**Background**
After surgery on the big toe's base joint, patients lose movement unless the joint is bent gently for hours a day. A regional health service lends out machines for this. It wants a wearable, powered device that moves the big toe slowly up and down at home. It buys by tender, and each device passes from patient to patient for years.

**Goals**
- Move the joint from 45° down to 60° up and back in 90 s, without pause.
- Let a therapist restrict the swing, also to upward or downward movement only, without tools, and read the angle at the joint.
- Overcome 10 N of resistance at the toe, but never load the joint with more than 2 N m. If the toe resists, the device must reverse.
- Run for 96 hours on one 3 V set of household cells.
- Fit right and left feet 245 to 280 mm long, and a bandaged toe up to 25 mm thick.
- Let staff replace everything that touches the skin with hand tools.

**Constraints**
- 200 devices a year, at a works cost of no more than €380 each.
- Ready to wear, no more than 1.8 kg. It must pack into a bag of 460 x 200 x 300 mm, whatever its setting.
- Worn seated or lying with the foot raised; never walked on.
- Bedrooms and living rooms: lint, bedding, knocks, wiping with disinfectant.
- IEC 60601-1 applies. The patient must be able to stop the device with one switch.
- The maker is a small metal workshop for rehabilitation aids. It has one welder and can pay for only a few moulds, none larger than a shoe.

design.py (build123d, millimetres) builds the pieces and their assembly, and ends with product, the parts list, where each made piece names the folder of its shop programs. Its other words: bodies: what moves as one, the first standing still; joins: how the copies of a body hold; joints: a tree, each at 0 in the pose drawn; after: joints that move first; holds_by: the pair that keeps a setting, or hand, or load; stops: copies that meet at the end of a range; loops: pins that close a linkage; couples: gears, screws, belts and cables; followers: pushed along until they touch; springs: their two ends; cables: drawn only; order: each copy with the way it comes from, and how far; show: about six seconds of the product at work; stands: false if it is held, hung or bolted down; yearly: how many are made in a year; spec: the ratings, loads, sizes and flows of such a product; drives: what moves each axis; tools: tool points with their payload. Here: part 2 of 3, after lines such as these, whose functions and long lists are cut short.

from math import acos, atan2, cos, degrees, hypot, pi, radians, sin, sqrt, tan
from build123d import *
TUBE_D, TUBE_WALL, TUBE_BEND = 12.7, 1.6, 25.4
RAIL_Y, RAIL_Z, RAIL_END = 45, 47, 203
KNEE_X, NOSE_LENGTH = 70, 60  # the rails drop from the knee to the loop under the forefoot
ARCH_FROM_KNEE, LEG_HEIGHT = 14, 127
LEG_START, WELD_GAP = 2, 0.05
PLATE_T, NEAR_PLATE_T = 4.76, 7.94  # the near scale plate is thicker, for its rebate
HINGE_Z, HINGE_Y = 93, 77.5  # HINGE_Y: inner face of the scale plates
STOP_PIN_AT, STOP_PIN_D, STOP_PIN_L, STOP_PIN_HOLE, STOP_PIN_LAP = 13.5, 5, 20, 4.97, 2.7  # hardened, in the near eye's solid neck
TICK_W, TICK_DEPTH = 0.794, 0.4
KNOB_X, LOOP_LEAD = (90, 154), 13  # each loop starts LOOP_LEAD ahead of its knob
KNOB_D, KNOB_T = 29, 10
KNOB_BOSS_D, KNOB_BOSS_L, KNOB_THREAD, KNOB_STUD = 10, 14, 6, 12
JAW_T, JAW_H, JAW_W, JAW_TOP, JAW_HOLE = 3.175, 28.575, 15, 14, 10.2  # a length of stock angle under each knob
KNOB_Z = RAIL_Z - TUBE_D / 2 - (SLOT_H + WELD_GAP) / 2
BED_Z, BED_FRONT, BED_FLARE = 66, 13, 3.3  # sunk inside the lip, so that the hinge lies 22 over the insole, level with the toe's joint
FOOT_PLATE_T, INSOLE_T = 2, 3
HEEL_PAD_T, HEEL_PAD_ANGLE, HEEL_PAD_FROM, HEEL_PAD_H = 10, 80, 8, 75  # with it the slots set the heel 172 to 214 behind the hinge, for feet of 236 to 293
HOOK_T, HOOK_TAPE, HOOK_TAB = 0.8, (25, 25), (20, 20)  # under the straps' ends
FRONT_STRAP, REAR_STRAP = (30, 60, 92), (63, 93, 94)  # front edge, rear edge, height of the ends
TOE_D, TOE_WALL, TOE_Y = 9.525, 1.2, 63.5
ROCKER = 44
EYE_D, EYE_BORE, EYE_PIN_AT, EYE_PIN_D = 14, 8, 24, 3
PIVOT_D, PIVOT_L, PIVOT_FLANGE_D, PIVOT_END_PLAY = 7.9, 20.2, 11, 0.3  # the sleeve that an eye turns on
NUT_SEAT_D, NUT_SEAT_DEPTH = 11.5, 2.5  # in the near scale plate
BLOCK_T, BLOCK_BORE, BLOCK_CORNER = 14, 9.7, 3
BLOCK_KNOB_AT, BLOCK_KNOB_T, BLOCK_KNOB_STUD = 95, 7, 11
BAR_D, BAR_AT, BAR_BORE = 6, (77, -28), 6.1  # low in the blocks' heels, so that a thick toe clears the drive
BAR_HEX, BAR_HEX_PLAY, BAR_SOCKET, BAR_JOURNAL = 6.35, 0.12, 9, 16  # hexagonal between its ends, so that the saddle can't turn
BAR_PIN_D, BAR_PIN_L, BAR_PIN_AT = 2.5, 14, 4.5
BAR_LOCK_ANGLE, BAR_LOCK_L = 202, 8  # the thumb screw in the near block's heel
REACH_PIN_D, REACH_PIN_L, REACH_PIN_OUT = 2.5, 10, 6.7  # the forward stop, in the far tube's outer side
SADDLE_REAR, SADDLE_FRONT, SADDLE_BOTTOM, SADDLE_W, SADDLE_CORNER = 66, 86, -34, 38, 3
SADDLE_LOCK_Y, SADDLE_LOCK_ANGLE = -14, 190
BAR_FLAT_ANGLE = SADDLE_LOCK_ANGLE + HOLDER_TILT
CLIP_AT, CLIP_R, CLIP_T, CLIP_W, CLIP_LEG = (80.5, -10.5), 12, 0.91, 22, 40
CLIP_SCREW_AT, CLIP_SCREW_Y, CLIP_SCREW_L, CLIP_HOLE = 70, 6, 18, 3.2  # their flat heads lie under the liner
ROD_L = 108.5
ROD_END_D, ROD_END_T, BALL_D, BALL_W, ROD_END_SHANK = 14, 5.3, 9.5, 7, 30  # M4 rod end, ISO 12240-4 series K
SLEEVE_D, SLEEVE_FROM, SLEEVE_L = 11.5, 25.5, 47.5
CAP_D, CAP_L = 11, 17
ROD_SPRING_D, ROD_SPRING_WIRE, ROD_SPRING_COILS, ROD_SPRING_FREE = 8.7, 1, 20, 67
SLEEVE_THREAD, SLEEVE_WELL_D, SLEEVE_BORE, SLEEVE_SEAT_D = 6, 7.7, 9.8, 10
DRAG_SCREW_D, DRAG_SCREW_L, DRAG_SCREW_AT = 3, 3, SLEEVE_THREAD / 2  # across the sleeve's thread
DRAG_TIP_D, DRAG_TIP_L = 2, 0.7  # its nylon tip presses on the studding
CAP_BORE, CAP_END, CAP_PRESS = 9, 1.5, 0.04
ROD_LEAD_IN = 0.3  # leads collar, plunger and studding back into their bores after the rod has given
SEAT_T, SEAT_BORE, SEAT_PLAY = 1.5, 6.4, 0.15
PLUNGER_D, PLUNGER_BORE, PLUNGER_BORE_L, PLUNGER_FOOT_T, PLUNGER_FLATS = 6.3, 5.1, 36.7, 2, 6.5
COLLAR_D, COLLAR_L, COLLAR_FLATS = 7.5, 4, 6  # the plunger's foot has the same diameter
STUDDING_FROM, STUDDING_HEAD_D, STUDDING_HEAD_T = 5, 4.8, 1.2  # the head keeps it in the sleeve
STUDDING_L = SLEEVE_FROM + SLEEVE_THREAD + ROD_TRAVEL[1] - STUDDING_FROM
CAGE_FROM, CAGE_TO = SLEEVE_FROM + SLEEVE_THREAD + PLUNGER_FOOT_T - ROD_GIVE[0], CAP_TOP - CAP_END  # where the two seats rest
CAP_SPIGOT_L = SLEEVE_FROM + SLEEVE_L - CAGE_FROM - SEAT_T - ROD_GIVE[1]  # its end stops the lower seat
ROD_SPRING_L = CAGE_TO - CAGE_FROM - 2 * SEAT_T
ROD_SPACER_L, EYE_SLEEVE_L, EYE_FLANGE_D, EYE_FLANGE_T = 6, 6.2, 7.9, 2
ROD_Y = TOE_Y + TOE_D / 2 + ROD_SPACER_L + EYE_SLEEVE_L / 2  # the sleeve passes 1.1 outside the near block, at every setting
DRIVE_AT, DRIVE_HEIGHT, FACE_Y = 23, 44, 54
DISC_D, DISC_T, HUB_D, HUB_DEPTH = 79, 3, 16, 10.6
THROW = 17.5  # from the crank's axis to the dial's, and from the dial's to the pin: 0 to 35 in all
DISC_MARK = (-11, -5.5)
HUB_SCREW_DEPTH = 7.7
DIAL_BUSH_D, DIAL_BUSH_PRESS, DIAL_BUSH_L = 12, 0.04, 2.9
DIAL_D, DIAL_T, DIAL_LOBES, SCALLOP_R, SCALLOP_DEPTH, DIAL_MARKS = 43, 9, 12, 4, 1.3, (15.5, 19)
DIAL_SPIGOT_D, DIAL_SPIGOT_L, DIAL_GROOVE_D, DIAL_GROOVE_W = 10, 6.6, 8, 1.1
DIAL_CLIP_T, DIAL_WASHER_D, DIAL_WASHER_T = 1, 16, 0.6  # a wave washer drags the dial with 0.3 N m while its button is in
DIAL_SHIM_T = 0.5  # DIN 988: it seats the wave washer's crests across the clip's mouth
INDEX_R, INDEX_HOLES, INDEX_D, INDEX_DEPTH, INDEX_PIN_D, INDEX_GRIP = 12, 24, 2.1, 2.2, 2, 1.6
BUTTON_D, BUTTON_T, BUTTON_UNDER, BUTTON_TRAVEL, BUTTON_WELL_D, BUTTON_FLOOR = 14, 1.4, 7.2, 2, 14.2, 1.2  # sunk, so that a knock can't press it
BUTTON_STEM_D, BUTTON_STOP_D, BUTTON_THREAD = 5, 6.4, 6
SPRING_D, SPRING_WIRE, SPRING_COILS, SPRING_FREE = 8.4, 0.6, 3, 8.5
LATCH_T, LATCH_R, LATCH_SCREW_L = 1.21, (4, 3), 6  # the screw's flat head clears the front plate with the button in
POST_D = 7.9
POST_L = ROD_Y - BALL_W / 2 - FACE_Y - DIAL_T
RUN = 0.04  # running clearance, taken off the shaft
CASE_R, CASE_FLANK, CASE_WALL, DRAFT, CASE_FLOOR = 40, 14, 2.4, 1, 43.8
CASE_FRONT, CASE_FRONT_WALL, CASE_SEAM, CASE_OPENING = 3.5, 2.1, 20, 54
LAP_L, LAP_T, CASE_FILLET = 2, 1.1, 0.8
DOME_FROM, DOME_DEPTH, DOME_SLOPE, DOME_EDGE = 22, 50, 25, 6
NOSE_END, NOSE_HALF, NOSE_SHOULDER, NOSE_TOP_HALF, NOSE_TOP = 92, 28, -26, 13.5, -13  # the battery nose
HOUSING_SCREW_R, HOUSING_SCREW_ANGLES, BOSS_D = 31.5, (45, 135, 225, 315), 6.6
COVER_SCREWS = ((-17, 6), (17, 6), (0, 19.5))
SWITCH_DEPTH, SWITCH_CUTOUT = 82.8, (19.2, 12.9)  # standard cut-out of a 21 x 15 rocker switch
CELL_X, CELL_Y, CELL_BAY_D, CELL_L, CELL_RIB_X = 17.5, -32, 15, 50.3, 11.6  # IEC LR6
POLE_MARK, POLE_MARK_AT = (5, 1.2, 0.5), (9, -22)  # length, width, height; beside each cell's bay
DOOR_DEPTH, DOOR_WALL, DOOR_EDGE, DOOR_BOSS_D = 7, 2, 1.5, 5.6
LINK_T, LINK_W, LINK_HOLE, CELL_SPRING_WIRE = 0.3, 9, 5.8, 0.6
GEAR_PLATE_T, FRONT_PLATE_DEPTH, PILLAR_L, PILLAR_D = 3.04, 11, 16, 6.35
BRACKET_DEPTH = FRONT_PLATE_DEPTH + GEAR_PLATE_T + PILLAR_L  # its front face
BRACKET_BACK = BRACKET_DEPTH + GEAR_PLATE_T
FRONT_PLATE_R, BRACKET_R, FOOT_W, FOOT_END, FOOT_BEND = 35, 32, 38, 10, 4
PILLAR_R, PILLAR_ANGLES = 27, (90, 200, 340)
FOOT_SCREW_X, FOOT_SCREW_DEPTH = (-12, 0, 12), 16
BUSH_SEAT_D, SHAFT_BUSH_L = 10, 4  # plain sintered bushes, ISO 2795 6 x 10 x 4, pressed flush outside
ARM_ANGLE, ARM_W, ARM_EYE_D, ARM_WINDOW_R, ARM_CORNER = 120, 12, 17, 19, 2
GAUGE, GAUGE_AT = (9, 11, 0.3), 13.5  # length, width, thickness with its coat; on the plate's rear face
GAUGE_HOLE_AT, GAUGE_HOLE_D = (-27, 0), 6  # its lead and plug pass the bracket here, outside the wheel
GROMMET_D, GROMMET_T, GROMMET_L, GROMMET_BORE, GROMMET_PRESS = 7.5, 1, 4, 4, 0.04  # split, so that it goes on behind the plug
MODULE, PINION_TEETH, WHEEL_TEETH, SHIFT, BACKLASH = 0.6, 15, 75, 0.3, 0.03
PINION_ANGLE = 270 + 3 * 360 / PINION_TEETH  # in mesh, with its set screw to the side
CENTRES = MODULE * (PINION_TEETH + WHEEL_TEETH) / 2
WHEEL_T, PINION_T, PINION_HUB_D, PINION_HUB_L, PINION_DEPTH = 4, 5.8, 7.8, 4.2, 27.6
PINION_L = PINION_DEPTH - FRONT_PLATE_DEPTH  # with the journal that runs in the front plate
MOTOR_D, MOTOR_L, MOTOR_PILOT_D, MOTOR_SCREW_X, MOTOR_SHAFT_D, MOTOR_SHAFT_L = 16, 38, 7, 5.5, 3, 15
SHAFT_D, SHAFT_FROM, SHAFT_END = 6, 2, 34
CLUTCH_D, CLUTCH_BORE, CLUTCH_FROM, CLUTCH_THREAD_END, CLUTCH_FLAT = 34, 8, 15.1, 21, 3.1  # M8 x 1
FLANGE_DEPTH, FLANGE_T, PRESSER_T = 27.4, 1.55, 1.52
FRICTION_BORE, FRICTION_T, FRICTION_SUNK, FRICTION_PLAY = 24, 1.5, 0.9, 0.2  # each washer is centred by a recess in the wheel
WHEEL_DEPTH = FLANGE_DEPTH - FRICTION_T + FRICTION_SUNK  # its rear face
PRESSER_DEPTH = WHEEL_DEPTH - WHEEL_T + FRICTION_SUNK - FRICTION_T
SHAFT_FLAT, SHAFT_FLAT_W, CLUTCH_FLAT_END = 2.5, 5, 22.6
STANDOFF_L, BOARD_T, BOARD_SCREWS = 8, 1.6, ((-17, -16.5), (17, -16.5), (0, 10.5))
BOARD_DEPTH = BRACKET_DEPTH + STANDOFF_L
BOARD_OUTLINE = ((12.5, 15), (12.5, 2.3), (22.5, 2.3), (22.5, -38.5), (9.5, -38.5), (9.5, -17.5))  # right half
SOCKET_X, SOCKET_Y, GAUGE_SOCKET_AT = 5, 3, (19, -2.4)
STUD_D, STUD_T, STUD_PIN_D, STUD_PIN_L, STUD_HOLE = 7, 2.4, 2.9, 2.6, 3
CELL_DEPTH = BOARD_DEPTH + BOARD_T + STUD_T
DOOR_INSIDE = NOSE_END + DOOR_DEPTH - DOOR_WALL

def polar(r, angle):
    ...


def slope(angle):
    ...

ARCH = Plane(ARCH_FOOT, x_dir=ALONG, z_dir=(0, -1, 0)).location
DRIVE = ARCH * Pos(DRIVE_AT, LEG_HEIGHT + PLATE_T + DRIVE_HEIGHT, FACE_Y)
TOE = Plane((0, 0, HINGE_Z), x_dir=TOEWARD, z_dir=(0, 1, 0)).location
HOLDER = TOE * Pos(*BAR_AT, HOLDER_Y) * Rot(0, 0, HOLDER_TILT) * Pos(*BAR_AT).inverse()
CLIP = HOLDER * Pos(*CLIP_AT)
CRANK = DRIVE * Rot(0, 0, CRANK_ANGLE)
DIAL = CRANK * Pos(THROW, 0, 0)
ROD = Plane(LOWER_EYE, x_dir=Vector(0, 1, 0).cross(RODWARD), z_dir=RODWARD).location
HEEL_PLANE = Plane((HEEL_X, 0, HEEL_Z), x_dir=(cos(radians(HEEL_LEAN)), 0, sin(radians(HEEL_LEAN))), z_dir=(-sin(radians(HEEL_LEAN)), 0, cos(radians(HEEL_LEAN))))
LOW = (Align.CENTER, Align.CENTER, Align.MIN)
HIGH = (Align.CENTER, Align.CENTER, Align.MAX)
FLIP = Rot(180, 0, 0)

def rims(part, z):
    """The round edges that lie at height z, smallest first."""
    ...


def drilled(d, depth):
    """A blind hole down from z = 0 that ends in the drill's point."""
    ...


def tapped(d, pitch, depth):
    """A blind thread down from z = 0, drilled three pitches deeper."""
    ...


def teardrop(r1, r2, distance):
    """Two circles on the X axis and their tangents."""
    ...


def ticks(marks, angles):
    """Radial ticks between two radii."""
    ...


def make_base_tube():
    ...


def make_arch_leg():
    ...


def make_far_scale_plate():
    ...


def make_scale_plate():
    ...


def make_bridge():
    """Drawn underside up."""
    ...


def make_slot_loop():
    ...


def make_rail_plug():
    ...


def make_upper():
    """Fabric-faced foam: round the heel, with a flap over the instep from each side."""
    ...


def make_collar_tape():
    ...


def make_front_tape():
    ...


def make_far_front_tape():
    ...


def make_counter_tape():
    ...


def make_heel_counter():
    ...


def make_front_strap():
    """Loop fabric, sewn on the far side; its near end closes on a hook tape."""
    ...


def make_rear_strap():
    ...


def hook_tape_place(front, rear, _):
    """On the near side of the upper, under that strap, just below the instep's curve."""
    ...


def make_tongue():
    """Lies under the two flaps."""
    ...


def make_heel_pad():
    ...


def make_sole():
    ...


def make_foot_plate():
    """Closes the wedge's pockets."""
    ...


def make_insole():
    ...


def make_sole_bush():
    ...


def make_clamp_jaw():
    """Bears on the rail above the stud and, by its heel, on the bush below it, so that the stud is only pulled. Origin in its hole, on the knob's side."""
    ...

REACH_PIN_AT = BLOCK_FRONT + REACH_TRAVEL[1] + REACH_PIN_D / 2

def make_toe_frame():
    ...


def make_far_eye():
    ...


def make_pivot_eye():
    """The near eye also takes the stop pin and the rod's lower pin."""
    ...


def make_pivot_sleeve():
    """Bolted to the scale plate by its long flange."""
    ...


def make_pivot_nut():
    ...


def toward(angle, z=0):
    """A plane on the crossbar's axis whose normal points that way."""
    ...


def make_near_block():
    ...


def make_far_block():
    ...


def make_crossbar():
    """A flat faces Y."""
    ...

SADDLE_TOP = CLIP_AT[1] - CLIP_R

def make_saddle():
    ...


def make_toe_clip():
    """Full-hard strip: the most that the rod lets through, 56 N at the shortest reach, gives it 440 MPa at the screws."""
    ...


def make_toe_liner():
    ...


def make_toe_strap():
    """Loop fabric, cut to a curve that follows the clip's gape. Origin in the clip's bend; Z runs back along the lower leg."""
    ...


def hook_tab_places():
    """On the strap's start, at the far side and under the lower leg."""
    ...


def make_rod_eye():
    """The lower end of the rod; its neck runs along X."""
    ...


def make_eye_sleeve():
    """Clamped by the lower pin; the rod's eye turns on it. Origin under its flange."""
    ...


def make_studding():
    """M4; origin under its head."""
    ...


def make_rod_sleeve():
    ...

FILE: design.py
def make_rod_cap():
    with BuildPart() as cap:
        Cylinder(CAP_D / 2, CAP_L, align=LOW)
        Cylinder((SLEEVE_SEAT_D + CAP_PRESS) / 2, CAP_SPIGOT_L, align=HIGH)
        chamfer(rims(cap, CAP_L), 0.6)
        chamfer(rims(cap, -CAP_SPIGOT_L), 0.2)
        with Locations((0, 0, CAP_L - CAP_END)):
            Cylinder(CAP_BORE / 2, CAP_L + CAP_SPIGOT_L, align=HIGH, mode=Mode.SUBTRACT)
        Hole(SLEEVE_WELL_D / 2)
        chamfer(rims(cap, CAP_L)[0], ROD_LEAD_IN)
    return cap.part


def spring_seat(bore):
    """Slides on the plunger and in that bore."""
    with BuildPart() as seat:
        Cylinder((bore - SEAT_PLAY) / 2, SEAT_T, align=LOW)
        Hole(SEAT_BORE / 2)
    return seat.part


def make_lower_seat():
    return spring_seat(SLEEVE_BORE)


def make_upper_seat():
    return spring_seat(CAP_BORE)


def make_rod_spring():
    with BuildPart() as spring:
        Cylinder(ROD_SPRING_D / 2, ROD_SPRING_L, align=LOW)
        Hole(ROD_SPRING_D / 2 - ROD_SPRING_WIRE)
    return spring.part


def make_plunger():
    """Screwed on the rod end's shank, and hollow for the studding. Origin on its foot."""
    with BuildPart() as plunger:
        Cylinder(PLUNGER_D / 2, CAGE_TO - CAGE_FROM, align=LOW)
        Cylinder(COLLAR_D / 2, PLUNGER_FOOT_T, align=HIGH)
        chamfer(rims(plunger, CAGE_TO - CAGE_FROM), 0.3)
        chamfer(rims(plunger, -PLUNGER_FOOT_T), ROD_LEAD_IN)
        Box(2 * COLLAR_D, PLUNGER_FLATS, 2 * ROD_L, mode=Mode.INTERSECT)  # spanner flats
        with Locations(Pos(0, 0, -PLUNGER_FOOT_T) * FLIP):
            add(drilled(PLUNGER_BORE, PLUNGER_BORE_L), mode=Mode.SUBTRACT)
        chamfer(rims(plunger, -PLUNGER_FOOT_T)[0], ROD_LEAD_IN)
        Hole(4 / 2)  # M4
    return plunger.part


def make_swivel_collar():
    """Locks the plunger on the rod end, and carries the upper seat."""
    with BuildPart() as collar:
        Cylinder(COLLAR_D / 2, COLLAR_L, align=LOW)
        chamfer(rims(collar, COLLAR_L), 0.4)
        Box(2 * COLLAR_D, COLLAR_FLATS, 2 * COLLAR_D, mode=Mode.INTERSECT)  # spanner flats
        Hole(4 / 2)  # M4
    return collar.part


# ================================================================ Crank and dial
def make_crank_disc():
    with BuildPart() as disc:
        Cylinder(DISC_D / 2, DISC_T, align=HIGH)
        Cylinder(HUB_D / 2, HUB_DEPTH, align=HIGH)
        chamfer(rims(disc, 0), 0.8)
        chamfer(rims(disc, -HUB_DEPTH), 0.4)
        with Locations((0, 0, -SHAFT_FROM)):
            Cylinder(SHAFT_D / 2, HUB_DEPTH, align=HIGH, mode=Mode.SUBTRACT)
        chamfer(rims(disc, -HUB_DEPTH)[0], 0.3)
        with Locations((THROW, 0)):
            Hole(DIAL_BUSH_D / 2)
        with Locations((THROW, -INDEX_R)):
            Hole(INDEX_D / 2)
        with Locations(Plane((0, 0, -HUB_SCREW_DEPTH), z_dir=(0, 1, 0))):
            Cylinder(4 / 2, HUB_D, align=LOW, mode=Mode.SUBTRACT)  # M4
        extrude(ticks(DISC_MARK, [0]), amount=-TICK_DEPTH, mode=Mode.SUBTRACT)
    return disc.part


def make_dial_bush():
    with BuildPart() as bush:
        Cylinder((DIAL_BUSH_D + DIAL_BUSH_PRESS) / 2, DIAL_BUSH_L, align=LOW)
        chamfer(rims(bush, DIAL_BUSH_L), 0.3)
        Hole(DIAL_SPIGOT_D / 2)
    return bush.part


DIAL_ANGLES = [360 / INDEX_HOLES * k for k in range(2, INDEX_HOLES - 1)]  # none under the crank post
SCALLOP_AT = DIAL_D / 2 + SCALLOP_R - SCALLOP_DEPTH
DIAL_CLIP_Z = -DISC_T - DIAL_WASHER_T - DIAL_SHIM_T - DIAL_CLIP_T
DIAL_GROOVE_Z = DIAL_CLIP_Z + DIAL_GROOVE_W


def dial_blank():
    """The dial as turned."""
    with BuildPart() as dial:
        Cylinder(DIAL_D / 2, DIAL_T, align=LOW)
        Cylinder((DIAL_SPIGOT_D - 2 * RUN) / 2, DIAL_SPIGOT_L, align=HIGH)
        chamfer(rims(dial, DIAL_T), 0.6)
        chamfer(rims(dial, -DIAL_SPIGOT_L), 0.3)
        with BuildSketch(Plane.XY.offset(DIAL_GROOVE_Z)):  # DIN 6799 8
            Circle(DIAL_SPIGOT_D / 2)
            Circle(DIAL_GROOVE_D / 2, mode=Mode.SUBTRACT)
        extrude(amount=-DIAL_GROOVE_W, mode=Mode.SUBTRACT)
        with Locations((0, 0, DIAL_T)):
            CounterBoreHole(BUTTON_STEM_D / 2, BUTTON_WELL_D / 2, DIAL_T - BUTTON_FLOOR)
        chamfer(rims(dial, DIAL_T)[0], 0.4)
    return dial.part


def make_dial():
    with BuildPart() as dial:
        add(dial_blank())
        with PolarLocations(SCALLOP_AT, DIAL_LOBES, start_angle=180 / DIAL_LOBES):
            Hole(SCALLOP_R)
        with Locations((THROW, 0)):
            Hole(4 / 2)  # M4 for the crank pin
        with Locations(FLIP):
            with PolarLocations(INDEX_R, INDEX_HOLES):
                add(drilled(INDEX_D, INDEX_DEPTH), mode=Mode.SUBTRACT)
        extrude(Pos(0, 0, DIAL_T) * ticks(DIAL_MARKS, DIAL_ANGLES), amount=-TICK_DEPTH, mode=Mode.SUBTRACT)
    return dial.part


BUTTON_STEM_L = BUTTON_UNDER + DIAL_SPIGOT_L


def make_button():
    """Origin under its head."""
    with BuildPart() as button:
        Cylinder(BUTTON_D / 2, BUTTON_T, align=LOW)
        Cylinder(BUTTON_STOP_D / 2, BUTTON_UNDER - BUTTON_FLOOR - BUTTON_TRAVEL, align=HIGH)
        Cylinder((BUTTON_STEM_D - 2 * RUN) / 2, BUTTON_STEM_L, align=HIGH)
        fillet(rims(button, BUTTON_T), 0.5)
        chamfer(rims(button, -BUTTON_STEM_L), 0.3)
        with Locations(Pos(0, 0, -BUTTON_STEM_L) * FLIP):
            add(tapped(2.5, 0.45, BUTTON_THREAD), mode=Mode.SUBTRACT)
    return button.part


def make_button_spring():
    with BuildPart() as spring:
        Cylinder(SPRING_D / 2, BUTTON_UNDER - BUTTON_FLOOR, align=LOW)
        Hole(SPRING_D / 2 - SPRING_WIRE)
    return spring.part


LATCH_PIN_HOLE = 1.97


def make_latch_arm():
    with BuildPart() as arm:
        extrude(teardrop(*LATCH_R, INDEX_R), amount=-LATCH_T)
        Hole(2.7 / 2)
        with Locations((INDEX_R, 0)):
            Hole(LATCH_PIN_HOLE / 2)
    return arm.part


def make_crank_post():
    with BuildPart() as post:
        Cylinder(POST_D / 2, POST_L, align=LOW)
        chamfer(rims(post, POST_L), 0.6)
        Hole(4.1 / 2)
    return post.part


# ================================================================ Drive case (drawn in the drive's axes)
def case_section(depth, inset):
    """The drum with its tapered foot, run on below the floor."""
    r, low = CASE_R - inset, -CASE_FLOOR - 5
    x, y = polar(r, -CASE_FLANK)
    foot = x - (y - low) * slope(CASE_FLANK)
    with BuildSketch(Plane.XY.offset(-depth)) as section:
        with BuildLine():
            ThreePointArc((x, y), (0, r), (-x, y))
            Polyline((-x, y), (-foot, low), (foot, low), (x, y))
        make_face()
    return section.sketch


def drum(start, end, inset):
    """The drum between two depths, drafted away from the seam."""
    with BuildPart() as body:
        loft([case_section(depth, inset + abs(depth - CASE_SEAM) * slope(DRAFT)) for depth in (start, end)], ruled=True)
    return body.part


def under_floor(inset):
    """All that lies below the case's floor, which is drafted both ways from the seam."""
    y, reach = inset - CASE_FLOOR, 100
    with BuildPart() as below:
        with BuildSketch(Plane.YZ):
            Polygon((y, -CASE_SEAM), (y + reach * slope(DRAFT), reach - CASE_SEAM), (-reach, reach - CASE_SEAM), (-reach, -reach - CASE_SEAM), (y + reach * slope(DRAFT), -reach - CASE_SEAM), align=None)
        extrude(amount=reach, both=True)
    return below.part


def floor_notch(depth):
    """The way for the gear bracket's foot, from the seam to that depth; the key for the crank's set screw goes in here too."""
    half = FOOT_W / 2 + 0.5
    past = CASE_SEAM + (CASE_SEAM - depth) / abs(CASE_SEAM - depth) * (LAP_L + 1)
    with BuildPart() as notch:
        with BuildSketch(Plane.XZ.offset(CASE_FLOOR - 2 * CASE_WALL)):
            with BuildLine():
                Polyline((-half, -depth), (half, -depth), (half + 1, -past), (-half - 1, -past), close=True)
            make_face()
        extrude(amount=3 * CASE_WALL, dir=(0, -1, 0))
    return notch.part


def lap(inset):
    """The room inside the lap joint at the seam."""
    with BuildPart() as room:
        extrude(case_section(CASE_SEAM, inset), amount=LAP_L)
        with Locations((0, -CASE_FLOOR + CASE_WALL + 0.5, 0)):
            Box(3 * CASE_R, CASE_R, 3 * CASE_SEAM, align=(Align.CENTER, Align.MAX, Align.CENTER), mode=Mode.SUBTRACT)
    return room.part


HOUSING_SCREWS = [polar(HOUSING_SCREW_R, angle) for angle in HOUSING_SCREW_ANGLES]


def housing_outside():
    with BuildPart() as body:
        add(drum(CASE_FRONT, CASE_SEAM, 0))
        fillet(body.faces().sort_by(Axis.Z)[-1].edges(), 1.2)
        add(under_floor(0), mode=Mode.SUBTRACT)
    return body.part


def housing_room():
    with BuildPart() as room:
        add(drum(CASE_FRONT + CASE_FRONT_WALL, CASE_SEAM + 1, CASE_WALL))
        add(under_floor(CASE_WALL), mode=Mode.SUBTRACT)
        fillet(room.faces().sort_by(Axis.Z)[-1].edges().sort_by(Axis.Y)[1:], CASE_FILLET)
    return room.part


def make_housing():
    inside = CASE_FRONT + CASE_FRONT_WALL
    with BuildPart() as housing:
        add(housing_outside())
        add(housing_room(), mode=Mode.SUBTRACT)
        add(lap(CASE_WALL - LAP_T - 0.1), mode=Mode.SUBTRACT)
        add(floor_notch(inside), mode=Mode.SUBTRACT)
        Hole(CASE_OPENING / 2)
        with Locations(*[(x, y, -inside) for x, y in HOUSING_SCREWS]):
            Cone(BOSS_D / 2 - 0.1, BOSS_D / 2, FRONT_PLATE_DEPTH - inside, align=HIGH)
        fillet([edge for edge in rims(housing, -inside) if edge.radius < BOSS_D], CASE_FILLET)
        with Locations(*[(x, y, -CASE_FRONT) for x, y in HOUSING_SCREWS]):
            CounterSinkHole(3.3 / 2, 6.9 / 2, counter_sink_angle=90)  # ISO 10642 M3
        with Locations(*[(x, y, -FRONT_PLATE_DEPTH) for x, y in HOUSING_SCREWS]):
            Cone(3.5 / 2, 3.3 / 2, FRONT_PLATE_DEPTH - inside, align=LOW, mode=Mode.SUBTRACT)
    return housing.part


def nose_section(depth, inset):
    """The battery nose, run on below the floor."""
    low = -CASE_FLOOR - 4
    with BuildSketch(Plane.XY.offset(-depth)) as section:
        Polygon((NOSE_HALF, low), (NOSE_HALF, NOSE_SHOULDER), (NOSE_TOP_HALF, NOSE_TOP), (-NOSE_TOP_HALF, NOSE_TOP), (-NOSE_HALF, NOSE_SHOULDER), (-NOSE_HALF, low), align=None)
        fillet(section.vertices().group_by(Axis.Y)[1], 10)
        fillet(section.vertices().group_by(Axis.Y)[-1], 6)
        if grow := (NOSE_END - depth) * slope(DRAFT) - inset:
            offset(amount=grow, kind=Kind.INTERSECTION)
    return section.sketch


def cover_body(inset):
    """The rear cover as a solid: its outside, or with the wall as inset the room in it."""
    band = (DOME_FROM - CASE_SEAM) * slope(DRAFT)
    knee = DOME_FROM - inset * slope(DOME_SLOPE / 2)
    with BuildPart() as body:
        loft([case_section(CASE_SEAM, inset), case_section(knee, inset + band), case_section(DOME_DEPTH - inset, inset + band + (DOME_DEPTH - inset - knee) * slope(DOME_SLOPE))], ruled=True)
        fillet(body.faces().sort_by(Axis.Z)[0].edges().sort_by(Axis.Y)[1:], DOME_EDGE - inset)
        loft([nose_section(depth, inset) for depth in (DOME_FROM + 1, NOSE_END - inset)], ruled=True)
        add(under_floor(inset), mode=Mode.SUBTRACT)
        if inset == CASE_WALL:
            fillet(body.faces().sort_by(Axis.Z)[0].edges(), CASE_FILLET)
    return body.part


SWITCH_PLACE = Pos(0, NOSE_TOP, -NOSE_END) * Rot(-90 - DRAFT, 0, 0) * Pos(0, SWITCH_DEPTH - NOSE_END, 0)
CELLS = [(side * CELL_X, CELL_Y) for side in (-1, 1)]


def cell_guides():
    """Ribs on the floor and under the roof that keep the cells off the motor."""
    root, tip = NOSE_END - CASE_WALL, DOME_DEPTH
    with BuildPart() as ribs:
        for side in (-1, 1):
            for depth, thickness in ((root + 0.5, 1.9), (tip, 1.1)):
                with BuildSketch(Plane.XY.offset(-depth)):
                    with Locations((side * CELL_RIB_X, (NOSE_TOP - CASE_FLOOR) / 2 - 0.2)):
                        Rectangle(thickness, CASE_FLOOR + NOSE_TOP - 2.4)
            loft()
        with Locations(*[(x, y, -NOSE_END) for x, y in CELLS]):
            Cone(CELL_BAY_D / 2, CELL_BAY_D / 2 + 0.5, NOSE_END - tip + 1, align=LOW, mode=Mode.SUBTRACT)
        add(cover_body(CASE_WALL / 2), mode=Mode.INTERSECT)
    return ribs.part


def door_keys():
    """Two ribs on the nose's end that locate the battery door."""
    with BuildPart() as keys:
        floor = (NOSE_END - CASE_SEAM) * slope(DRAFT) - CASE_FLOOR
        with Locations((0, NOSE_TOP - DOOR_WALL - 0.8, -NOSE_END), (0, floor + DOOR_WALL + 0.8, -NOSE_END)):
            Box(NOSE_TOP_HALF, 1.3, 1.5, align=HIGH)
    return keys.part


def pole_marks():
    """A plus and a minus on the nose's end: the pole that each cell shows to the door."""
    (length, width, height), (x, y) = POLE_MARK, POLE_MARK_AT
    with BuildPart() as marks:
        with Locations((-x, y, -NOSE_END), (x, y, -NOSE_END)):
            Box(length, width, height, align=HIGH)
        with Locations((-x, y, -NOSE_END)):
            Box(width, length, height, align=HIGH)
    return marks.part


def switch_window(reach):
    """Through the roof of the nose, and that far above it."""
    with BuildPart() as window:
        with BuildSketch(Plane(SWITCH_PLACE.position - (0, CASE_WALL + 0.5, 0), x_dir=(1, 0, 0), z_dir=(0, 1, 0))):
            Rectangle(*SWITCH_CUTOUT)
        extrude(amount=CASE_WALL + 0.5 + reach)
    return window.part


def make_rear_cover():
    inside = DOME_DEPTH - CASE_WALL
    with BuildPart() as cover:
        add(cover_body(0))
        add(cover_body(CASE_WALL), mode=Mode.SUBTRACT)
        add(lap(CASE_WALL - LAP_T) - lap(CASE_WALL))
        add(floor_notch(BRACKET_BACK + 0.5), mode=Mode.SUBTRACT)
        add(cell_guides())
        add(door_keys())
        add(pole_marks())
        with Locations(*[(x, y, -inside - 0.5) for x, y in COVER_SCREWS]):
            Cone(BOSS_D / 2, BOSS_D / 2 - 0.25, inside + 0.5 - BRACKET_BACK, align=LOW)
        with Locations(*[(x, y, -DOME_DEPTH) for x, y in COVER_SCREWS]):
            Cone(3.4 / 2, 3.7 / 2, DOME_DEPTH - BRACKET_BACK, align=LOW, mode=Mode.SUBTRACT)
        with Locations(*[(x, y, -NOSE_END) for x, y in CELLS]):
            Cylinder(CELL_BAY_D / 2, CASE_WALL, align=LOW, mode=Mode.SUBTRACT)
        with Locations((0, CELL_Y, -NOSE_END)):
            Cone(3.8, 3.7, 6.2, align=LOW)
            Cylinder(4 / 2, 6.2, align=LOW, mode=Mode.SUBTRACT)  # M3 heat-set insert
        add(switch_window(CASE_WALL), mode=Mode.SUBTRACT)
    return cover.part


def door_body(inset):
    """The battery door as a solid: its outside, or with the wall as inset the room in it."""
    with BuildPart() as body:
        for depth in (NOSE_END, NOSE_END + DOOR_DEPTH - inset):
            floor = inset + (depth - CASE_SEAM) * slope(DRAFT) - CASE_FLOOR
            with BuildSketch(Plane.XY.offset(-depth)) as section:
                add(Pos(0, 0, depth) * nose_section(depth, inset))
                split(bisect_by=Plane.XZ.offset(-floor), keep=Keep.BOTTOM)
                fillet(section.vertices().group_by(Axis.Y)[0], DOOR_EDGE + 1 - inset)
        loft(ruled=True)
        chamfer(body.faces().sort_by(Axis.Z)[0].edges(), DOOR_EDGE - 0.55 * inset)
    return body.part


def make_battery_door():
    with BuildPart() as door:
        add(door_body(0))
        add(door_body(DOOR_WALL), mode=Mode.SUBTRACT)
        with Locations((0, CELL_Y, -DOOR_INSIDE)):
            Cone(DOOR_BOSS_D / 2, DOOR_BOSS_D / 2 - 0.1, DOOR_DEPTH - DOOR_WALL, align=LOW)
            Hole(3.2 / 2, DOOR_DEPTH)
        with Locations(*[(x, y, -DOOR_INSIDE) for x, y in CELLS]):
            Hole(2.1 / 2, DOOR_DEPTH)
    return door.part


def make_link_contact():
    """Joins the two cell springs."""
    with BuildPart() as link:
        with BuildSketch():
            SlotCenterToCenter(2 * CELL_X, LINK_W)
        extrude(amount=LINK_T)
        Hole(LINK_HOLE / 2)
        with Locations((-CELL_X, 0), (CELL_X, 0)):
            Hole(2.1 / 2)
    return link.part


# ================================================================ Gear frame, clutch and board
PILLARS = [polar(PILLAR_R, angle) for angle in PILLAR_ANGLES]
MOTOR_SCREWS = [(side * MOTOR_SCREW_X, -CENTRES) for side in (-1, 1)]
FRONT_BUSHES = [(0, 0), (0, -CENTRES)]  # of the shaft and of the pinion


def arm_window():
    """Frees the front bush's eye and its arm."""
    with BuildSketch() as window:
        Circle(ARM_WINDOW_R)
        Circle(ARM_EYE_D / 2, mode=Mode.SUBTRACT)
        Rectangle(FRONT_PLATE_R, ARM_W, rotation=ARM_ANGLE, align=(Align.MIN, Align.CENTER), mode=Mode.SUBTRACT)
        fillet([v for v in window.vertices() if abs(abs(Vector(v).dot(Vector(*polar(1, ARM_ANGLE + 90)))) - ARM_W / 2) < 0.01], ARM_CORNER)
    return window.sketch


def make_front_plate():
    with BuildPart() as plate:
        Cylinder(FRONT_PLATE_R, GEAR_PLATE_T, align=HIGH)
        with Locations(*FRONT_BUSHES):
            Hole(BUSH_SEAT_D / 2)
        extrude(arm_window(), amount=GEAR_PLATE_T, dir=(0, 0, -1), mode=Mode.SUBTRACT)
        with Locations(*PILLARS):
            CounterSinkHole(3.2 / 2, 6.8 / 2, counter_sink_angle=90)  # ISO 10642 M3
        with Locations(*HOUSING_SCREWS):
            Hole(3 / 2)  # M3
    return plate.part


BRACKET_KNEE = GEAR_PLATE_T + FOOT_BEND - DRIVE_HEIGHT  # where the bend starts
FOOT_L = BRACKET_DEPTH - FOOT_END


def bracket_outline(bottom):
    x, y = polar(BRACKET_R, -30)
    with BuildSketch() as outline:
        with BuildLine():
            ThreePointArc((x, y), (0, BRACKET_R), (-x, y))
            waist = y - (x - FOOT_W / 2) / slope(30)
            Polyline((-x, y), (-FOOT_W / 2, waist), (-FOOT_W / 2, bottom), (FOOT_W / 2, bottom), (FOOT_W / 2, waist), (x, y))
        make_face()
    return outline.sketch


def make_gear_bracket():
    """Origin on its front face; the foot points forward."""
    t, r = GEAR_PLATE_T, FOOT_BEND
    with BuildPart() as bracket:
        extrude(bracket_outline(BRACKET_KNEE), amount=t, dir=(0, 0, -1))
        with BuildSketch(Plane.YZ):
            with BuildLine():
                Polyline((BRACKET_KNEE, 0), (BRACKET_KNEE, -t))
                RadiusArc((BRACKET_KNEE, -t), (-DRIVE_HEIGHT, r), r + t)
                Polyline((-DRIVE_HEIGHT, r), (-DRIVE_HEIGHT, FOOT_L), (t - DRIVE_HEIGHT, FOOT_L), (t - DRIVE_HEIGHT, r))
                RadiusArc((t - DRIVE_HEIGHT, r), (BRACKET_KNEE, 0), -r)
            make_face()
        extrude(amount=FOOT_W / 2, both=True)
        for d, places in ((BUSH_SEAT_D, [(0, 0)]), (MOTOR_PILOT_D, [(0, -CENTRES)]), (2.2, MOTOR_SCREWS), (3, COVER_SCREWS), (4.2, BOARD_SCREWS), (GAUGE_HOLE_D, [GAUGE_HOLE_AT])):
            with Locations(*places):
                Hole(d / 2, 2 * t)
        with Locations(*[Pos(x, y, -t) * FLIP for x, y in PILLARS]):
            CounterSinkHole(3.2 / 2, 6.8 / 2, 2 * t, counter_sink_angle=90)  # ISO 10642 M3
        with Locations(*[Plane((x, -DRIVE_HEIGHT, BRACKET_DEPTH - FOOT_SCREW_DEPTH), z_dir=(0, 1, 0)) for x in FOOT_SCREW_X]):
            Hole(5.4 / 2, 2 * t)  # M4 clinch nuts
    return bracket.part


def make_pillar():
    with BuildPart() as pillar:
        Cylinder(PILLAR_D / 2, PILLAR_L, align=HIGH)
        chamfer(rims(pillar, 0) + rims(pillar, -PILLAR_L), 0.3)
        Hole(3 / 2)  # M3
    return pillar.part


def shaft_blank(thread_d=CLUTCH_BORE):
    """The shaft as turned, in the drive's axes."""
    with BuildPart() as shaft:
        for d, start, end in ((SHAFT_D - RUN / 2, SHAFT_FROM, SHAFT_END), (thread_d, CLUTCH_FROM, CLUTCH_THREAD_END + 1), (CLUTCH_BORE - RUN, CLUTCH_FROM, FLANGE_DEPTH), (CLUTCH_D, FLANGE_DEPTH, FLANGE_DEPTH + FLANGE_T)):
            with Locations((0, 0, -start)):
                Cylinder(d / 2, end - start, align=HIGH)
        chamfer([*rims(shaft, -SHAFT_FROM), *rims(shaft, -SHAFT_END), rims(shaft, -CLUTCH_FROM)[-1]], 0.4)
    return shaft.part


def make_shaft():
    with BuildPart() as shaft:
        add(shaft_blank())
        with Locations((0, SHAFT_FLAT, -HUB_SCREW_DEPTH)):
            Box(SHAFT_D, SHAFT_D, SHAFT_FLAT_W, align=(Align.CENTER, Align.MIN, Align.CENTER), mode=Mode.SUBTRACT)  # for the crank's set screw
        with Locations((0, CLUTCH_FLAT, -CLUTCH_FLAT_END)):
            Box(CLUTCH_BORE, CLUTCH_BORE, CLUTCH_FLAT_END, align=(Align.CENTER, Align.MIN, Align.MIN), mode=Mode.SUBTRACT)  # keys the presser
    return shaft.part


def make_presser():
    with BuildPart() as washer:
        with BuildSketch():
            Circle(CLUTCH_BORE / 2 + 0.15)
            split(bisect_by=Plane.XZ.offset(-CLUTCH_FLAT - 0.15))
        extrude(amount=PRESSER_T)
    with BuildPart() as presser:
        Cylinder(CLUTCH_D / 2, PRESSER_T, align=LOW)
        add(washer.part, mode=Mode.SUBTRACT)
    return presser.part


def tip_d(teeth, shift):
    return MODULE * (teeth + 2 + 2 * shift)


def gear_outline(teeth, shift):
    """Involute teeth, 20 degrees, with a gap on the X axis."""
    pitch, pressure = MODULE * teeth / 2, radians(20)
    base, tip = pitch * cos(pressure), tip_d(teeth, shift) / 2
    root = tip - 2.25 * MODULE
    half = (pi * MODULE / 2 + 2 * shift * MODULE * tan(pressure) - BACKLASH) / (2 * pitch) + tan(pressure) - pressure

    def flank(r, middle, side):
        roll = acos(min(base / r, 1))
        return polar(r, middle + side * degrees(half - tan(roll) + roll))

    with BuildSketch() as outline:
        with BuildLine():
            for k in range(teeth):
                middle = 360 / teeth * (k + 0.5)
                for side in (-1, 1):
                    ThreePointArc(*[flank(r, middle, side) for r in (root, (root + tip) / 2, tip)])
                ThreePointArc(flank(tip, middle, -1), polar(tip, middle), flank(tip, middle, 1))
                Line(flank(root, middle, 1), flank(root, middle + 360 / teeth, -1))
        make_face()
    return outline.sketch


def wheel_room():
    """The bore, and a recess in each face for a friction washer."""
    d = CLUTCH_D + FRICTION_PLAY
    return stack((CLUTCH_BORE, 0, WHEEL_T), (d, 0, FRICTION_SUNK), (d, WHEEL_T - FRICTION_SUNK, WHEEL_T))


def make_wheel():
    with BuildPart() as wheel:
        extrude(gear_outline(WHEEL_TEETH, -SHIFT), amount=WHEEL_T, dir=(0, 0, 1))
        add(wheel_room(), mode=Mode.SUBTRACT)
    return wheel.part


def pinion_hub():
    """Hub and journal, from the pinion's rear face."""
    with BuildPart() as hub:
        Cylinder(PINION_HUB_D / 2, PINION_T + PINION_HUB_L, align=LOW)
        Cylinder((SHAFT_D - RUN) / 2, PINION_L, align=LOW)
        chamfer(rims(hub, PINION_L), 0.4)
    return hub.part


def make_pinion():
    with BuildPart() as pinion:
        extrude(gear_outline(PINION_TEETH, SHIFT), amount=PINION_T, dir=(0, 0, 1))
        add(pinion_hub())
        Hole(MOTOR_SHAFT_D / 2)
        with Locations(Plane((0, 0, PINION_T + PINION_HUB_L / 2), z_dir=(1, 0, 0))):
            Cylinder(2.5 / 2, PINION_HUB_D, align=LOW, mode=Mode.SUBTRACT)  # M2.5
    return pinion.part


def board_outline():
    with BuildSketch() as outline:
        Polygon(*[(-x, y) for x, y in BOARD_OUTLINE], *reversed(BOARD_OUTLINE), align=None)
        fillet(outline.vertices(), 2)
    return outline.sketch


SOCKET_PINS = [(side * SOCKET_X + pin, SOCKET_Y) for side in (-1, 1) for pin in (-1, 1)]


def make_board():
    """Its parts face the rear."""
    with BuildPart() as board:
        extrude(board_outline(), amount=BOARD_T, dir=(0, 0, 1))
        for d, places in ((3.2, BOARD_SCREWS), (STUD_HOLE, CELLS), (0.75, SOCKET_PINS)):
            with Locations(*places):
                Hole(d / 2)
    return board.part

def make_contact_stud():
    with BuildPart() as stud:
        Cylinder(STUD_D / 2, STUD_T, align=LOW)
        Cylinder(STUD_PIN_D / 2, STUD_PIN_L, align=HIGH)
        chamfer(rims(stud, STUD_T), 0.3)
    return stud.part


# ================================================================ Bought parts
def stack(*steps, bore=0):
    """Round steps (diameter, from, to) along Z."""
    with BuildPart() as part:
        for d, start, end in steps:
            with Locations((0, 0, (start + end) / 2)):
                Cylinder(d / 2, abs(end - start))
        if bore:
            Hole(bore / 2)
    return part.part


def hexagon(across, z):
    with BuildSketch(Plane.XY.offset(z)) as outline:
        RegularPolygon(across / 2, 6, major_radius=False)
    return outline.sketch


def make_button_screw(d, length):
    head, height, key = {3: (5.7, 1.65, 2), 4: (7.6, 2.2, 2.5), 5: (9.5, 2.75, 3)}[d]
    with BuildPart() as screw:
        with BuildSketch(Plane.XZ):
            with BuildLine():
                Polyline((0.2 * head + 0.2, height), (0, height), (0, -length), (d / 2, -length), (d / 2, 0), (head / 2, 0), (head / 2, 0.15 * height))
                RadiusArc((head / 2, 0.15 * height), (0.2 * head + 0.2, height), -0.6 * head)
            make_face()
        revolve(axis=Axis.Z)
        extrude(hexagon(key, height), amount=-0.6 * height, mode=Mode.SUBTRACT)
    return screw.part


def make_sunk_screw(d, length):
    with BuildPart() as screw:
        Cone(d / 2, 1.12 * d, 0.62 * d, align=HIGH)
        Cylinder(d / 2, length, align=HIGH)
        extrude(hexagon({3: 2, 4: 2.5}[d], 0), amount=-0.4 * d, mode=Mode.SUBTRACT)
    return screw.part


def make_cap_screw(d, length):
    with BuildPart() as screw:
        add(stack((1.9 * d, 0, d), (d, -length, 0)))
        extrude(hexagon(0.75 * d, d), amount=-d / 2, mode=Mode.SUBTRACT)
    return screw.part


def make_wafer_screw(d, length):
    with BuildPart() as screw:
        add(stack((2 * d, 0, 0.8), (d, -length, 0)))
        fillet(rims(screw, 0.8), 0.4)
        extrude(hexagon(d / 2, 0.8), amount=-d / 2, mode=Mode.SUBTRACT)
    return screw.part


def make_set_screw(d, length):
    with BuildPart() as screw:
        Cylinder(d / 2, length, align=HIGH)
        chamfer(rims(screw, -length), 0.12 * d)
        extrude(hexagon(d / 2, 0), amount=-0.4 * length, mode=Mode.SUBTRACT)
    return screw.part


def make_drag_screw():
    with BuildPart() as screw:
        add(make_set_screw(DRAG_SCREW_D, DRAG_SCREW_L))
        with Locations((0, 0, -DRAG_SCREW_L)):
            Cylinder(DRAG_TIP_D / 2, DRAG_TIP_L, align=HIGH)
    return screw.part


def make_nut(d, across, height, collar=0):
    with BuildPart() as nut:
        extrude(hexagon(across, 0), amount=height)
        if collar:
            Cylinder(0.47 * across, collar, align=LOW)
        Hole(d / 2)
    return nut.part


def make_rivet(grip):
    with BuildPart() as rivet:
        with BuildSketch(Plane.XZ):
            with BuildLine():
                TangentArc((0, 1.2), (1.75, 0), tangent=(1, 0))
                Polyline((1.75, 0), (1, 0), (1, -grip), (1.75, -grip))
                TangentArc((0, -grip - 1.2), (1.75, -grip), tangent=(1, 0))
                Line((0, 1.2), (0, -grip - 1.2))
            make_face()
        revolve(axis=Axis.Z)
    return rivet.part


def make_cell_spring():
    w, height = CELL_SPRING_WIRE, DOOR_INSIDE - LINK_T - CELL_DEPTH - CELL_L
    with BuildPart() as spring:
        with BuildSketch(Plane.XZ):
            Polygon((1.05, 0), (LINK_W / 2, 0), (LINK_W / 2, w), (2.4, height), (2.4 - w, height), (LINK_W / 2 - w, w), (1.05, w), align=None)
        revolve(axis=Axis.Z)
    return spring.part


def make_thumb_screw(d, length, head, height):
    with BuildPart() as screw:
        add(stack((head, 0, height), (d, -length, 0)))
        fillet(rims(screw, height), 0.2 * min(head, 2 * height))
    return screw.part


def make_knob(height, boss, d, stud):
    with BuildPart() as knob:
        with BuildSketch():
            RegularPolygon(KNOB_D / 2 + 0.5, 9)
            fillet(vertices(), 8)
        extrude(amount=height)
        fillet(knob.faces().sort_by(Axis.Z)[-1].edges(), 2.5)
        if boss:
            Cylinder(KNOB_BOSS_D / 2, boss, align=HIGH)
        Cylinder(d / 2, boss + stud, align=HIGH)
    return knob.part


def make_dowel(d, length):
    with BuildPart() as pin:
        Cylinder(d / 2, length, align=LOW)
        chamfer(pin.edges().filter_by(GeomType.CIRCLE), 0.1 * d)
    return pin.part


def make_hook_tape(size):
    with BuildPart() as tape:
        Box(*size, HOOK_T, align=LOW)
    return tape.part


def make_rod_end():
    """The housing; its shank runs up Z, its eye along Y."""
    with BuildPart() as end:
        with BuildSketch(Plane.XZ):
            add(teardrop(ROD_END_D / 2, 2.3, 7.5), rotation=90)
        extrude(amount=ROD_END_T / 2, both=True)
        fillet(end.edges().filter_by(Axis.Y, reverse=True), 1)
        Cylinder(4 / 2, ROD_END_SHANK, align=LOW)
        Sphere(BALL_D / 2 + 0.02, mode=Mode.SUBTRACT)
    return end.part


def make_rod_end_ball():
    with BuildPart() as ball:
        Sphere(BALL_D / 2)
        Box(BALL_D + 1, BALL_D + 1, BALL_W, mode=Mode.INTERSECT)
        Hole(4.03 / 2)
    return ball.part


def make_e_clip():
    with BuildPart() as clip:
        with BuildSketch():
            Circle(8)
            Circle(DIAL_GROOVE_D / 2, mode=Mode.SUBTRACT)
            Polygon((0, 0), (12, -9), (12, 9), align=None, mode=Mode.SUBTRACT)
        extrude(amount=DIAL_CLIP_T)
    return clip.part


def make_gearmotor():
    """Origin on its mounting face."""
    with BuildPart() as motor:
        add(stack((MOTOR_D, -20, 0), (MOTOR_D - 0.6, -MOTOR_L, -20), (MOTOR_PILOT_D - RUN / 2, 0, 1.5)))
        with Locations((0, 0, 1.5)):
            Cylinder(MOTOR_SHAFT_D / 2 + 0.02, 9.5, align=HIGH, mode=Mode.SUBTRACT)
        with Locations((-MOTOR_SCREW_X, 0), (MOTOR_SCREW_X, 0)):
            Cylinder(2 / 2, 4, align=HIGH, mode=Mode.SUBTRACT)
    return motor.part


MOTOR_FLAT = 1


def make_gearmotor_shaft():
    with BuildPart() as shaft:
        add(stack((MOTOR_SHAFT_D - RUN / 4, -8, MOTOR_SHAFT_L)))
        with Locations((MOTOR_FLAT, 0, MOTOR_SHAFT_L)):
            Box(2, MOTOR_SHAFT_D, 8, align=(Align.MIN, Align.CENTER, Align.MAX), mode=Mode.SUBTRACT)
    return shaft.part


def make_rocker_switch():
    with BuildPart() as switch:
        Box(19, 12.7, 11, align=HIGH)
        Box(SWITCH_CUTOUT[0] + 0.06, 8, 5, align=HIGH)  # its two sprung ears, as fitted
        Box(21, 15, 2, align=LOW)
        with BuildSketch(Plane.XZ):
            Polygon((-8.3, 2), (8.3, 2), (8.3, 5.1), (0, 3.3), (-8.3, 3), align=None)
        extrude(amount=5, both=True)
        with Locations((-3.5, 0, -11), (3.5, 0, -11)):
            Box(0.8, 4.8, 6.1, align=HIGH)
    return switch.part


def make_socket():
    """JST PH, two ways, side entry toward -Y; origin between its pins."""
    with BuildPart() as socket:
        with Locations((0, -2.45, 0)):
            Box(5.9, 7.6, 4.8, align=LOW)
        with Locations((0, -4, 2.4)):
            Box(4.7, 4.5, 3.6, mode=Mode.SUBTRACT)
        with Locations((-1, 0), (1, 0)):
            Cylinder(0.3, 3.4, align=HIGH)
    return socket.part


def make_plug():
    with BuildPart() as plug:
        with Locations((0, -4, 2.4)):
            Box(4.74, 4.5, 3.6)
        with Locations((0, -7.25, 2.4)):
            Box(5.8, 2, 4.4)
    return plug.part


def make_strain_gauge():
    with BuildPart() as gauge:
        Box(*GAUGE, align=HIGH)
    return gauge.part


def make_lead_grommet():
    return stack((GROMMET_D, -GROMMET_T, 0), (GAUGE_HOLE_D + GROMMET_PRESS, 0, GROMMET_L), bore=GROMMET_BORE)


def make_gauge_socket():
    """JST SH, four ways, side entry toward +X."""
    with BuildPart() as socket:
        with Locations((0.45, 0, 0)):
            Box(4.25, 6, 2.9, align=LOW)
        with Locations((1.1, 0, 1.5)):
            Box(3, 5, 1.8, mode=Mode.SUBTRACT)
    return socket.part


def make_gauge_plug():
    with BuildPart() as plug:
        with Locations((1.1, 0, 1.5)):
            Box(3, 5.04, 1.8)
        with Locations((3.6, 0, 1.5)):
            Box(2, 5.04, 2.8)
    return plug.part


if __name__ == "__main__":
    arch_leg, slot_loop, rail_plug = make_arch_leg(), make_slot_loop(), make_rail_plug()
    sole_bush, clamp_jaw, hook_tape, sole_knob = make_sole_bush(), make_clamp_jaw(), make_hook_tape(HOOK_TAPE), make_knob(KNOB_T, KNOB_BOSS_L, KNOB_THREAD, KNOB_STUD)
    pivot_sleeve, pivot_nut, pivot_screw = make_pivot_sleeve(), make_pivot_nut(), make_button_screw(5, 30)
    pillar, contact_stud, socket, plug = make_pillar(), make_contact_stud(), make_socket(), make_plug()
    spring_pin, clip_screw, clip_nut, hook_tab = stack((EYE_PIN_D, -5, 5), bore=1.8), make_wafer_screw(3, CLIP_SCREW_L), make_nut(3, 5.5, 2.4, 4), make_hook_tape(HOOK_TAB)
    bronze_bush = stack((BUSH_SEAT_D + 0.035, 0, SHAFT_BUSH_L), bore=SHAFT_D + 0.02)
    friction_washer = stack((CLUTCH_D, 0, FRICTION_T), bore=FRICTION_BORE)
    clinch_nut, standoff = stack((5.4, -0.9, 0), (7.9, 0, 2), bore=4), stack((4.2, 0, STANDOFF_L), bore=3)
    pillar_screw, housing_screw, foot_screw = make_sunk_screw(3, 8), make_sunk_screw(3, 12), make_sunk_screw(4, 10)
    motor_screw, board_screw, cover_screw = make_cap_screw(2, 6), make_button_screw(3, 6), make_button_screw(3, 20)
    cell = stack((14.3, 0, 49.1), (5.1, 49.1, CELL_L))
    cell_spring, rivet = make_cell_spring(), make_rivet(DOOR_WALL + LINK_T + CELL_SPRING_WIRE)

    def across(x, y, z):
        """At that place, with Z pointing outward from the middle of the foot."""
        return Plane((x, y, z), x_dir=(1, 0, 0), z_dir=(0, y, 0)).location

    def deep(depth, x=0, y=0):
        return DRIVE * Pos(x, y, -depth)

    SIDES = (-1, 1)
    REARWARD = Rot(0, 180, 0)
    STRAP = CLIP * Rot(0, -90, 0)
    EYE = Plane((0, 0, 0), x_dir=(0, 1, 0), z_dir=(1, 0, 0)).location
    BOARD = deep(BOARD_DEPTH) * REARWARD
    MOTOR = deep(BRACKET_BACK, 0, -CENTRES) * Rot(0, 0, PINION_ANGLE)
    LATCH = DIAL * Pos(0, 0, -DIAL_SPIGOT_L) * Rot(0, 0, -90)
    LOWER_PIN = TOE * Pos(ROCKER, 0, 0) * FLIP

    assembly = Compound(children=[
        Pos(KNEE_X, 0, RAIL_Z) * make_base_tube(),  # Base tube-1
        *[ARCH * Rot(0, 90 * s, 0) * Pos(RAIL_Y, 0, 0) * arch_leg for s in SIDES],  # Arch leg
        across(0, -HINGE_Y - NEAR_PLATE_T, HINGE_Z) * make_scale_plate(),  # Scale plate-1
        across(0, HINGE_Y + PLATE_T, HINGE_Z) * make_far_scale_plate(),  # Far scale plate-1
        ARCH * Pos(DRIVE_AT, LEG_HEIGHT, 0) * Rot(90, 0, 0) * make_bridge(),  # Bridge-1
        *[Pos(x - LOOP_LEAD, s * RAIL_Y, RAIL_Z - TUBE_D / 2 - WELD_GAP) * slot_loop for s in SIDES for x in KNOB_X],  # Slot loop
        *[Pos(RAIL_END, s * RAIL_Y, RAIL_Z) * Rot(0, 90, 0) * rail_plug for s in SIDES],  # Rail plug
        Location() * make_sole(),  # Sole-1
        Pos(0, 0, BED_Z) * make_foot_plate(),  # Foot plate-1
        Pos(0, 0, BED_Z + FOOT_PLATE_T) * make_insole(),  # Insole-1
        *[across(x, s * (RAIL_Y - TUBE_D / 2), KNOB_Z) * sole_bush for s in SIDES for x in KNOB_X],  # Sole bush
        *[Plane((x, s * (RAIL_Y + TUBE_D / 2 + JAW_T), KNOB_Z), x_dir=(s, 0, 0), z_dir=(0, -s, 0)).location * clamp_jaw for s in SIDES for x in KNOB_X],  # Clamp jaw
        *[across(x, s * (RAIL_Y + TUBE_D / 2 + JAW_T), KNOB_Z) * Rot(0, 0, 90 * -s) * sole_knob for s in SIDES for x in KNOB_X],  # Sole knob
        Location() * make_upper(),  # Upper-1
        Location() * make_tongue(),  # Tongue-1
        HEEL_PLANE.offset(HEEL_PAD_FROM).location * Rot(0, 0, -HEEL_PAD_ANGLE / 2) * make_heel_pad(),  # Heel pad-1
        Location() * make_collar_tape(),  # Collar tape-1
        Location() * make_front_tape(),  # Front tape-1
        Location() * make_far_front_tape(),  # Far front tape-1
        Location() * make_counter_tape(),  # Counter tape-1
        Location() * make_heel_counter(),  # Heel counter-1
        *[hook_tape_place(*strap) * hook_tape for strap in (FRONT_STRAP, REAR_STRAP)],  # Hook tape
        Location() * make_front_strap(),  # Front strap-1
        Location() * make_rear_strap(),  # Rear strap-1
        TOE * make_toe_frame(),  # Toe frame-1
        TOE * Pos(0, 0, -TOE_Y) * EYE * make_pivot_eye(),  # Pivot eye-1
        TOE * Pos(0, 0, TOE_Y) * EYE * make_far_eye(),  # Far eye-1
        *[TOE * Pos(EYE_PIN_AT, 0, s * TOE_Y) * spring_pin for s in SIDES],  # Eye pin
        TOE * Pos(STOP_PIN_AT, 0, -HINGE_Y - STOP_PIN_LAP) * make_dowel(STOP_PIN_D, STOP_PIN_L),  # Stop pin-1
        TOE * Pos(REACH_PIN_AT, 0, TOE_Y + REACH_PIN_OUT) * stack((REACH_PIN_D, -REACH_PIN_L, 0), bore=1.5),  # Reach pin-1
        *[across(0, s * HINGE_Y, HINGE_Z) * pivot_sleeve for s in SIDES],  # Pivot sleeve
        *[across(0, s * (HINGE_Y - PIVOT_L), HINGE_Z) * FLIP * pivot_screw for s in SIDES],  # Pivot screw
        *[across(0, y, HINGE_Z) * pivot_nut for y in (NUT_SEAT_DEPTH - NEAR_PLATE_T - HINGE_Y, HINGE_Y + PLATE_T)],  # Pivot nut
        TOE * Pos(0, 0, -TOE_Y) * make_near_block(),  # Near block-1
        TOE * Pos(0, 0, TOE_Y) * make_far_block(),  # Far block-1
        TOE * Pos(BLOCK_KNOB_AT, TOE_D / 2 + BLOCK_KNOB_STUD, TOE_Y) * Rot(-90, 0, 0) * make_knob(BLOCK_KNOB_T, 0, 5, BLOCK_KNOB_STUD),  # Slide knob-1
        TOE * Pos(*BAR_AT, TOE_Y - BLOCK_T / 2 + BAR_SOCKET) * Rot(0, 0, BAR_FLAT_ANGLE - 90) * make_crossbar(),  # Crossbar-1
        TOE * toward(BAR_FLAT_ANGLE, TOE_Y - BLOCK_T / 2 + BAR_PIN_AT).offset(-0.3).location * stack((BAR_PIN_D, -BAR_PIN_L / 2, BAR_PIN_L / 2), bore=1.5),  # Crossbar pin-1
        TOE * toward(BAR_LOCK_ANGLE, -TOE_Y).offset(BAR_D / 2 + BAR_LOCK_L).location * make_thumb_screw(3, BAR_LOCK_L, 8, 3),  # Crossbar lock-1
        HOLDER * make_saddle(),  # Saddle-1
        HOLDER * toward(SADDLE_LOCK_ANGLE, SADDLE_LOCK_Y).offset(BAR_HEX / 2 + 20).location * make_thumb_screw(3, 20, 5, 6),  # Saddle lock-1
        CLIP * make_toe_clip(),  # Toe clip-1
        CLIP * make_toe_liner(),  # Toe liner-1
        STRAP * make_toe_strap(),  # Toe strap-1
        *[STRAP * place * hook_tab for place in hook_tab_places()],  # Hook tab
        *[HOLDER * Pos(CLIP_SCREW_AT, SADDLE_TOP + CLIP_T, s * CLIP_SCREW_Y) * Rot(-90, 0, 0) * clip_screw for s in SIDES],  # Clip screw
        *[HOLDER * Pos(CLIP_SCREW_AT, SADDLE_BOTTOM, s * CLIP_SCREW_Y) * Rot(90, 0, 0) * clip_nut for s in SIDES],  # Clip nut
        ROD * Plane((0, 0, 0), x_dir=(0, 0, 1), z_dir=(0, 1, 0)).location * make_rod_eye(),  # Rod eye-1
        ROD * Pos(0, 0, STUDDING_FROM + STUDDING_L) * make_studding(),  # Studding-1
        LOWER_PIN * Pos(0, 0, ROD_Y + EYE_SLEEVE_L / 2) * make_eye_sleeve(),  # Eye sleeve-1
        LOWER_PIN * Pos(0, 0, ROD_Y + EYE_SLEEVE_L / 2 + EYE_FLANGE_T) * make_button_screw(4, 30),  # Lower pin-1
        LOWER_PIN * Pos(0, 0, TOE_Y + TOE_D / 2) * make_nut(4, 7, ROD_SPACER_L),  # Spacer nut-1
        LOWER_PIN * Pos(0, 0, TOE_Y - TOE_D / 2) * FLIP * Rot(0, 0, 30) * make_nut(4, 7, 3.2, 5),  # Lower pin nut-1
        ROD * Pos(0, 0, SLEEVE_FROM) * make_rod_sleeve(),  # Rod sleeve-1
        ROD * Pos(0, 4 / 2 + DRAG_TIP_L + DRAG_SCREW_L, SLEEVE_FROM + DRAG_SCREW_AT) * Rot(-90, 0, 0) * make_drag_screw(),  # Drag screw-1
        ROD * Pos(0, 0, SLEEVE_FROM + SLEEVE_L) * make_rod_cap(),  # Rod cap-1
        ROD * Pos(0, 0, CAGE_FROM) * make_plunger(),  # Plunger-1
        ROD * Pos(0, 0, CAGE_FROM) * make_lower_seat(),  # Lower seat-1
        ROD * Pos(0, 0, CAGE_FROM + SEAT_T) * make_rod_spring(),  # Rod spring-1
        ROD * Pos(0, 0, CAGE_TO - SEAT_T) * make_upper_seat(),  # Upper seat-1
        ROD * Pos(0, 0, CAGE_TO) * make_swivel_collar(),  # Swivel collar-1
        ROD * Pos(0, 0, ROD_L) * FLIP * make_rod_end(),  # Upper rod end-1
        DIAL * Pos(THROW, 0, ROD_Y - FACE_Y) * make_rod_end_ball(),  # Upper ball-1
        DIAL * Pos(THROW, 0, ROD_Y - FACE_Y + BALL_W / 2) * make_button_screw(4, 25),  # Crank pin-1
        DIAL * Pos(THROW, 0, DIAL_T) * make_crank_post(),  # Crank post-1
        DIAL * make_dial(),  # Dial-1
        DIAL * Pos(0, 0, -DISC_T) * stack((DIAL_WASHER_D, -DIAL_WASHER_T, 0), bore=DIAL_SPIGOT_D + 0.2),  # Dial washer-1
        DIAL * Pos(0, 0, -DISC_T - DIAL_WASHER_T) * stack((DIAL_WASHER_D, -DIAL_SHIM_T, 0), bore=DIAL_SPIGOT_D),  # Dial shim-1
        DIAL * Pos(0, 0, DIAL_CLIP_Z) * Rot(0, 0, 180) * make_e_clip(),  # Dial clip-1
        DIAL * Pos(0, 0, BUTTON_UNDER) * make_button(),  # Button-1
        DIAL * Pos(0, 0, BUTTON_FLOOR) * make_button_spring(),  # Button spring-1
        LATCH * make_latch_arm(),  # Latch arm-1
        LATCH * Pos(0, 0, -LATCH_T) * FLIP * make_wafer_screw(2.5, LATCH_SCREW_L),  # Latch screw-1
        DIAL * Pos(0, -INDEX_R, INDEX_GRIP - 10) * stack((INDEX_PIN_D, 0, 10)),  # Index pin-1
        CRANK * make_crank_disc(),  # Crank disc-1
        DIAL * Pos(0, 0, -DISC_T) * make_dial_bush(),  # Dial bush-1
        CRANK * Pos(0, SHAFT_FLAT + 5, -HUB_SCREW_DEPTH) * Rot(-90, 0, 0) * make_set_screw(4, 5),  # Crank set screw-1
        CRANK * make_shaft(),  # Shaft-1
        *[deep(depth) * friction_washer for depth in (FLANGE_DEPTH, PRESSER_DEPTH + FRICTION_T)],  # Friction washer
        deep(WHEEL_DEPTH) * Rot(0, 0, 270) * make_wheel(),  # Wheel-1
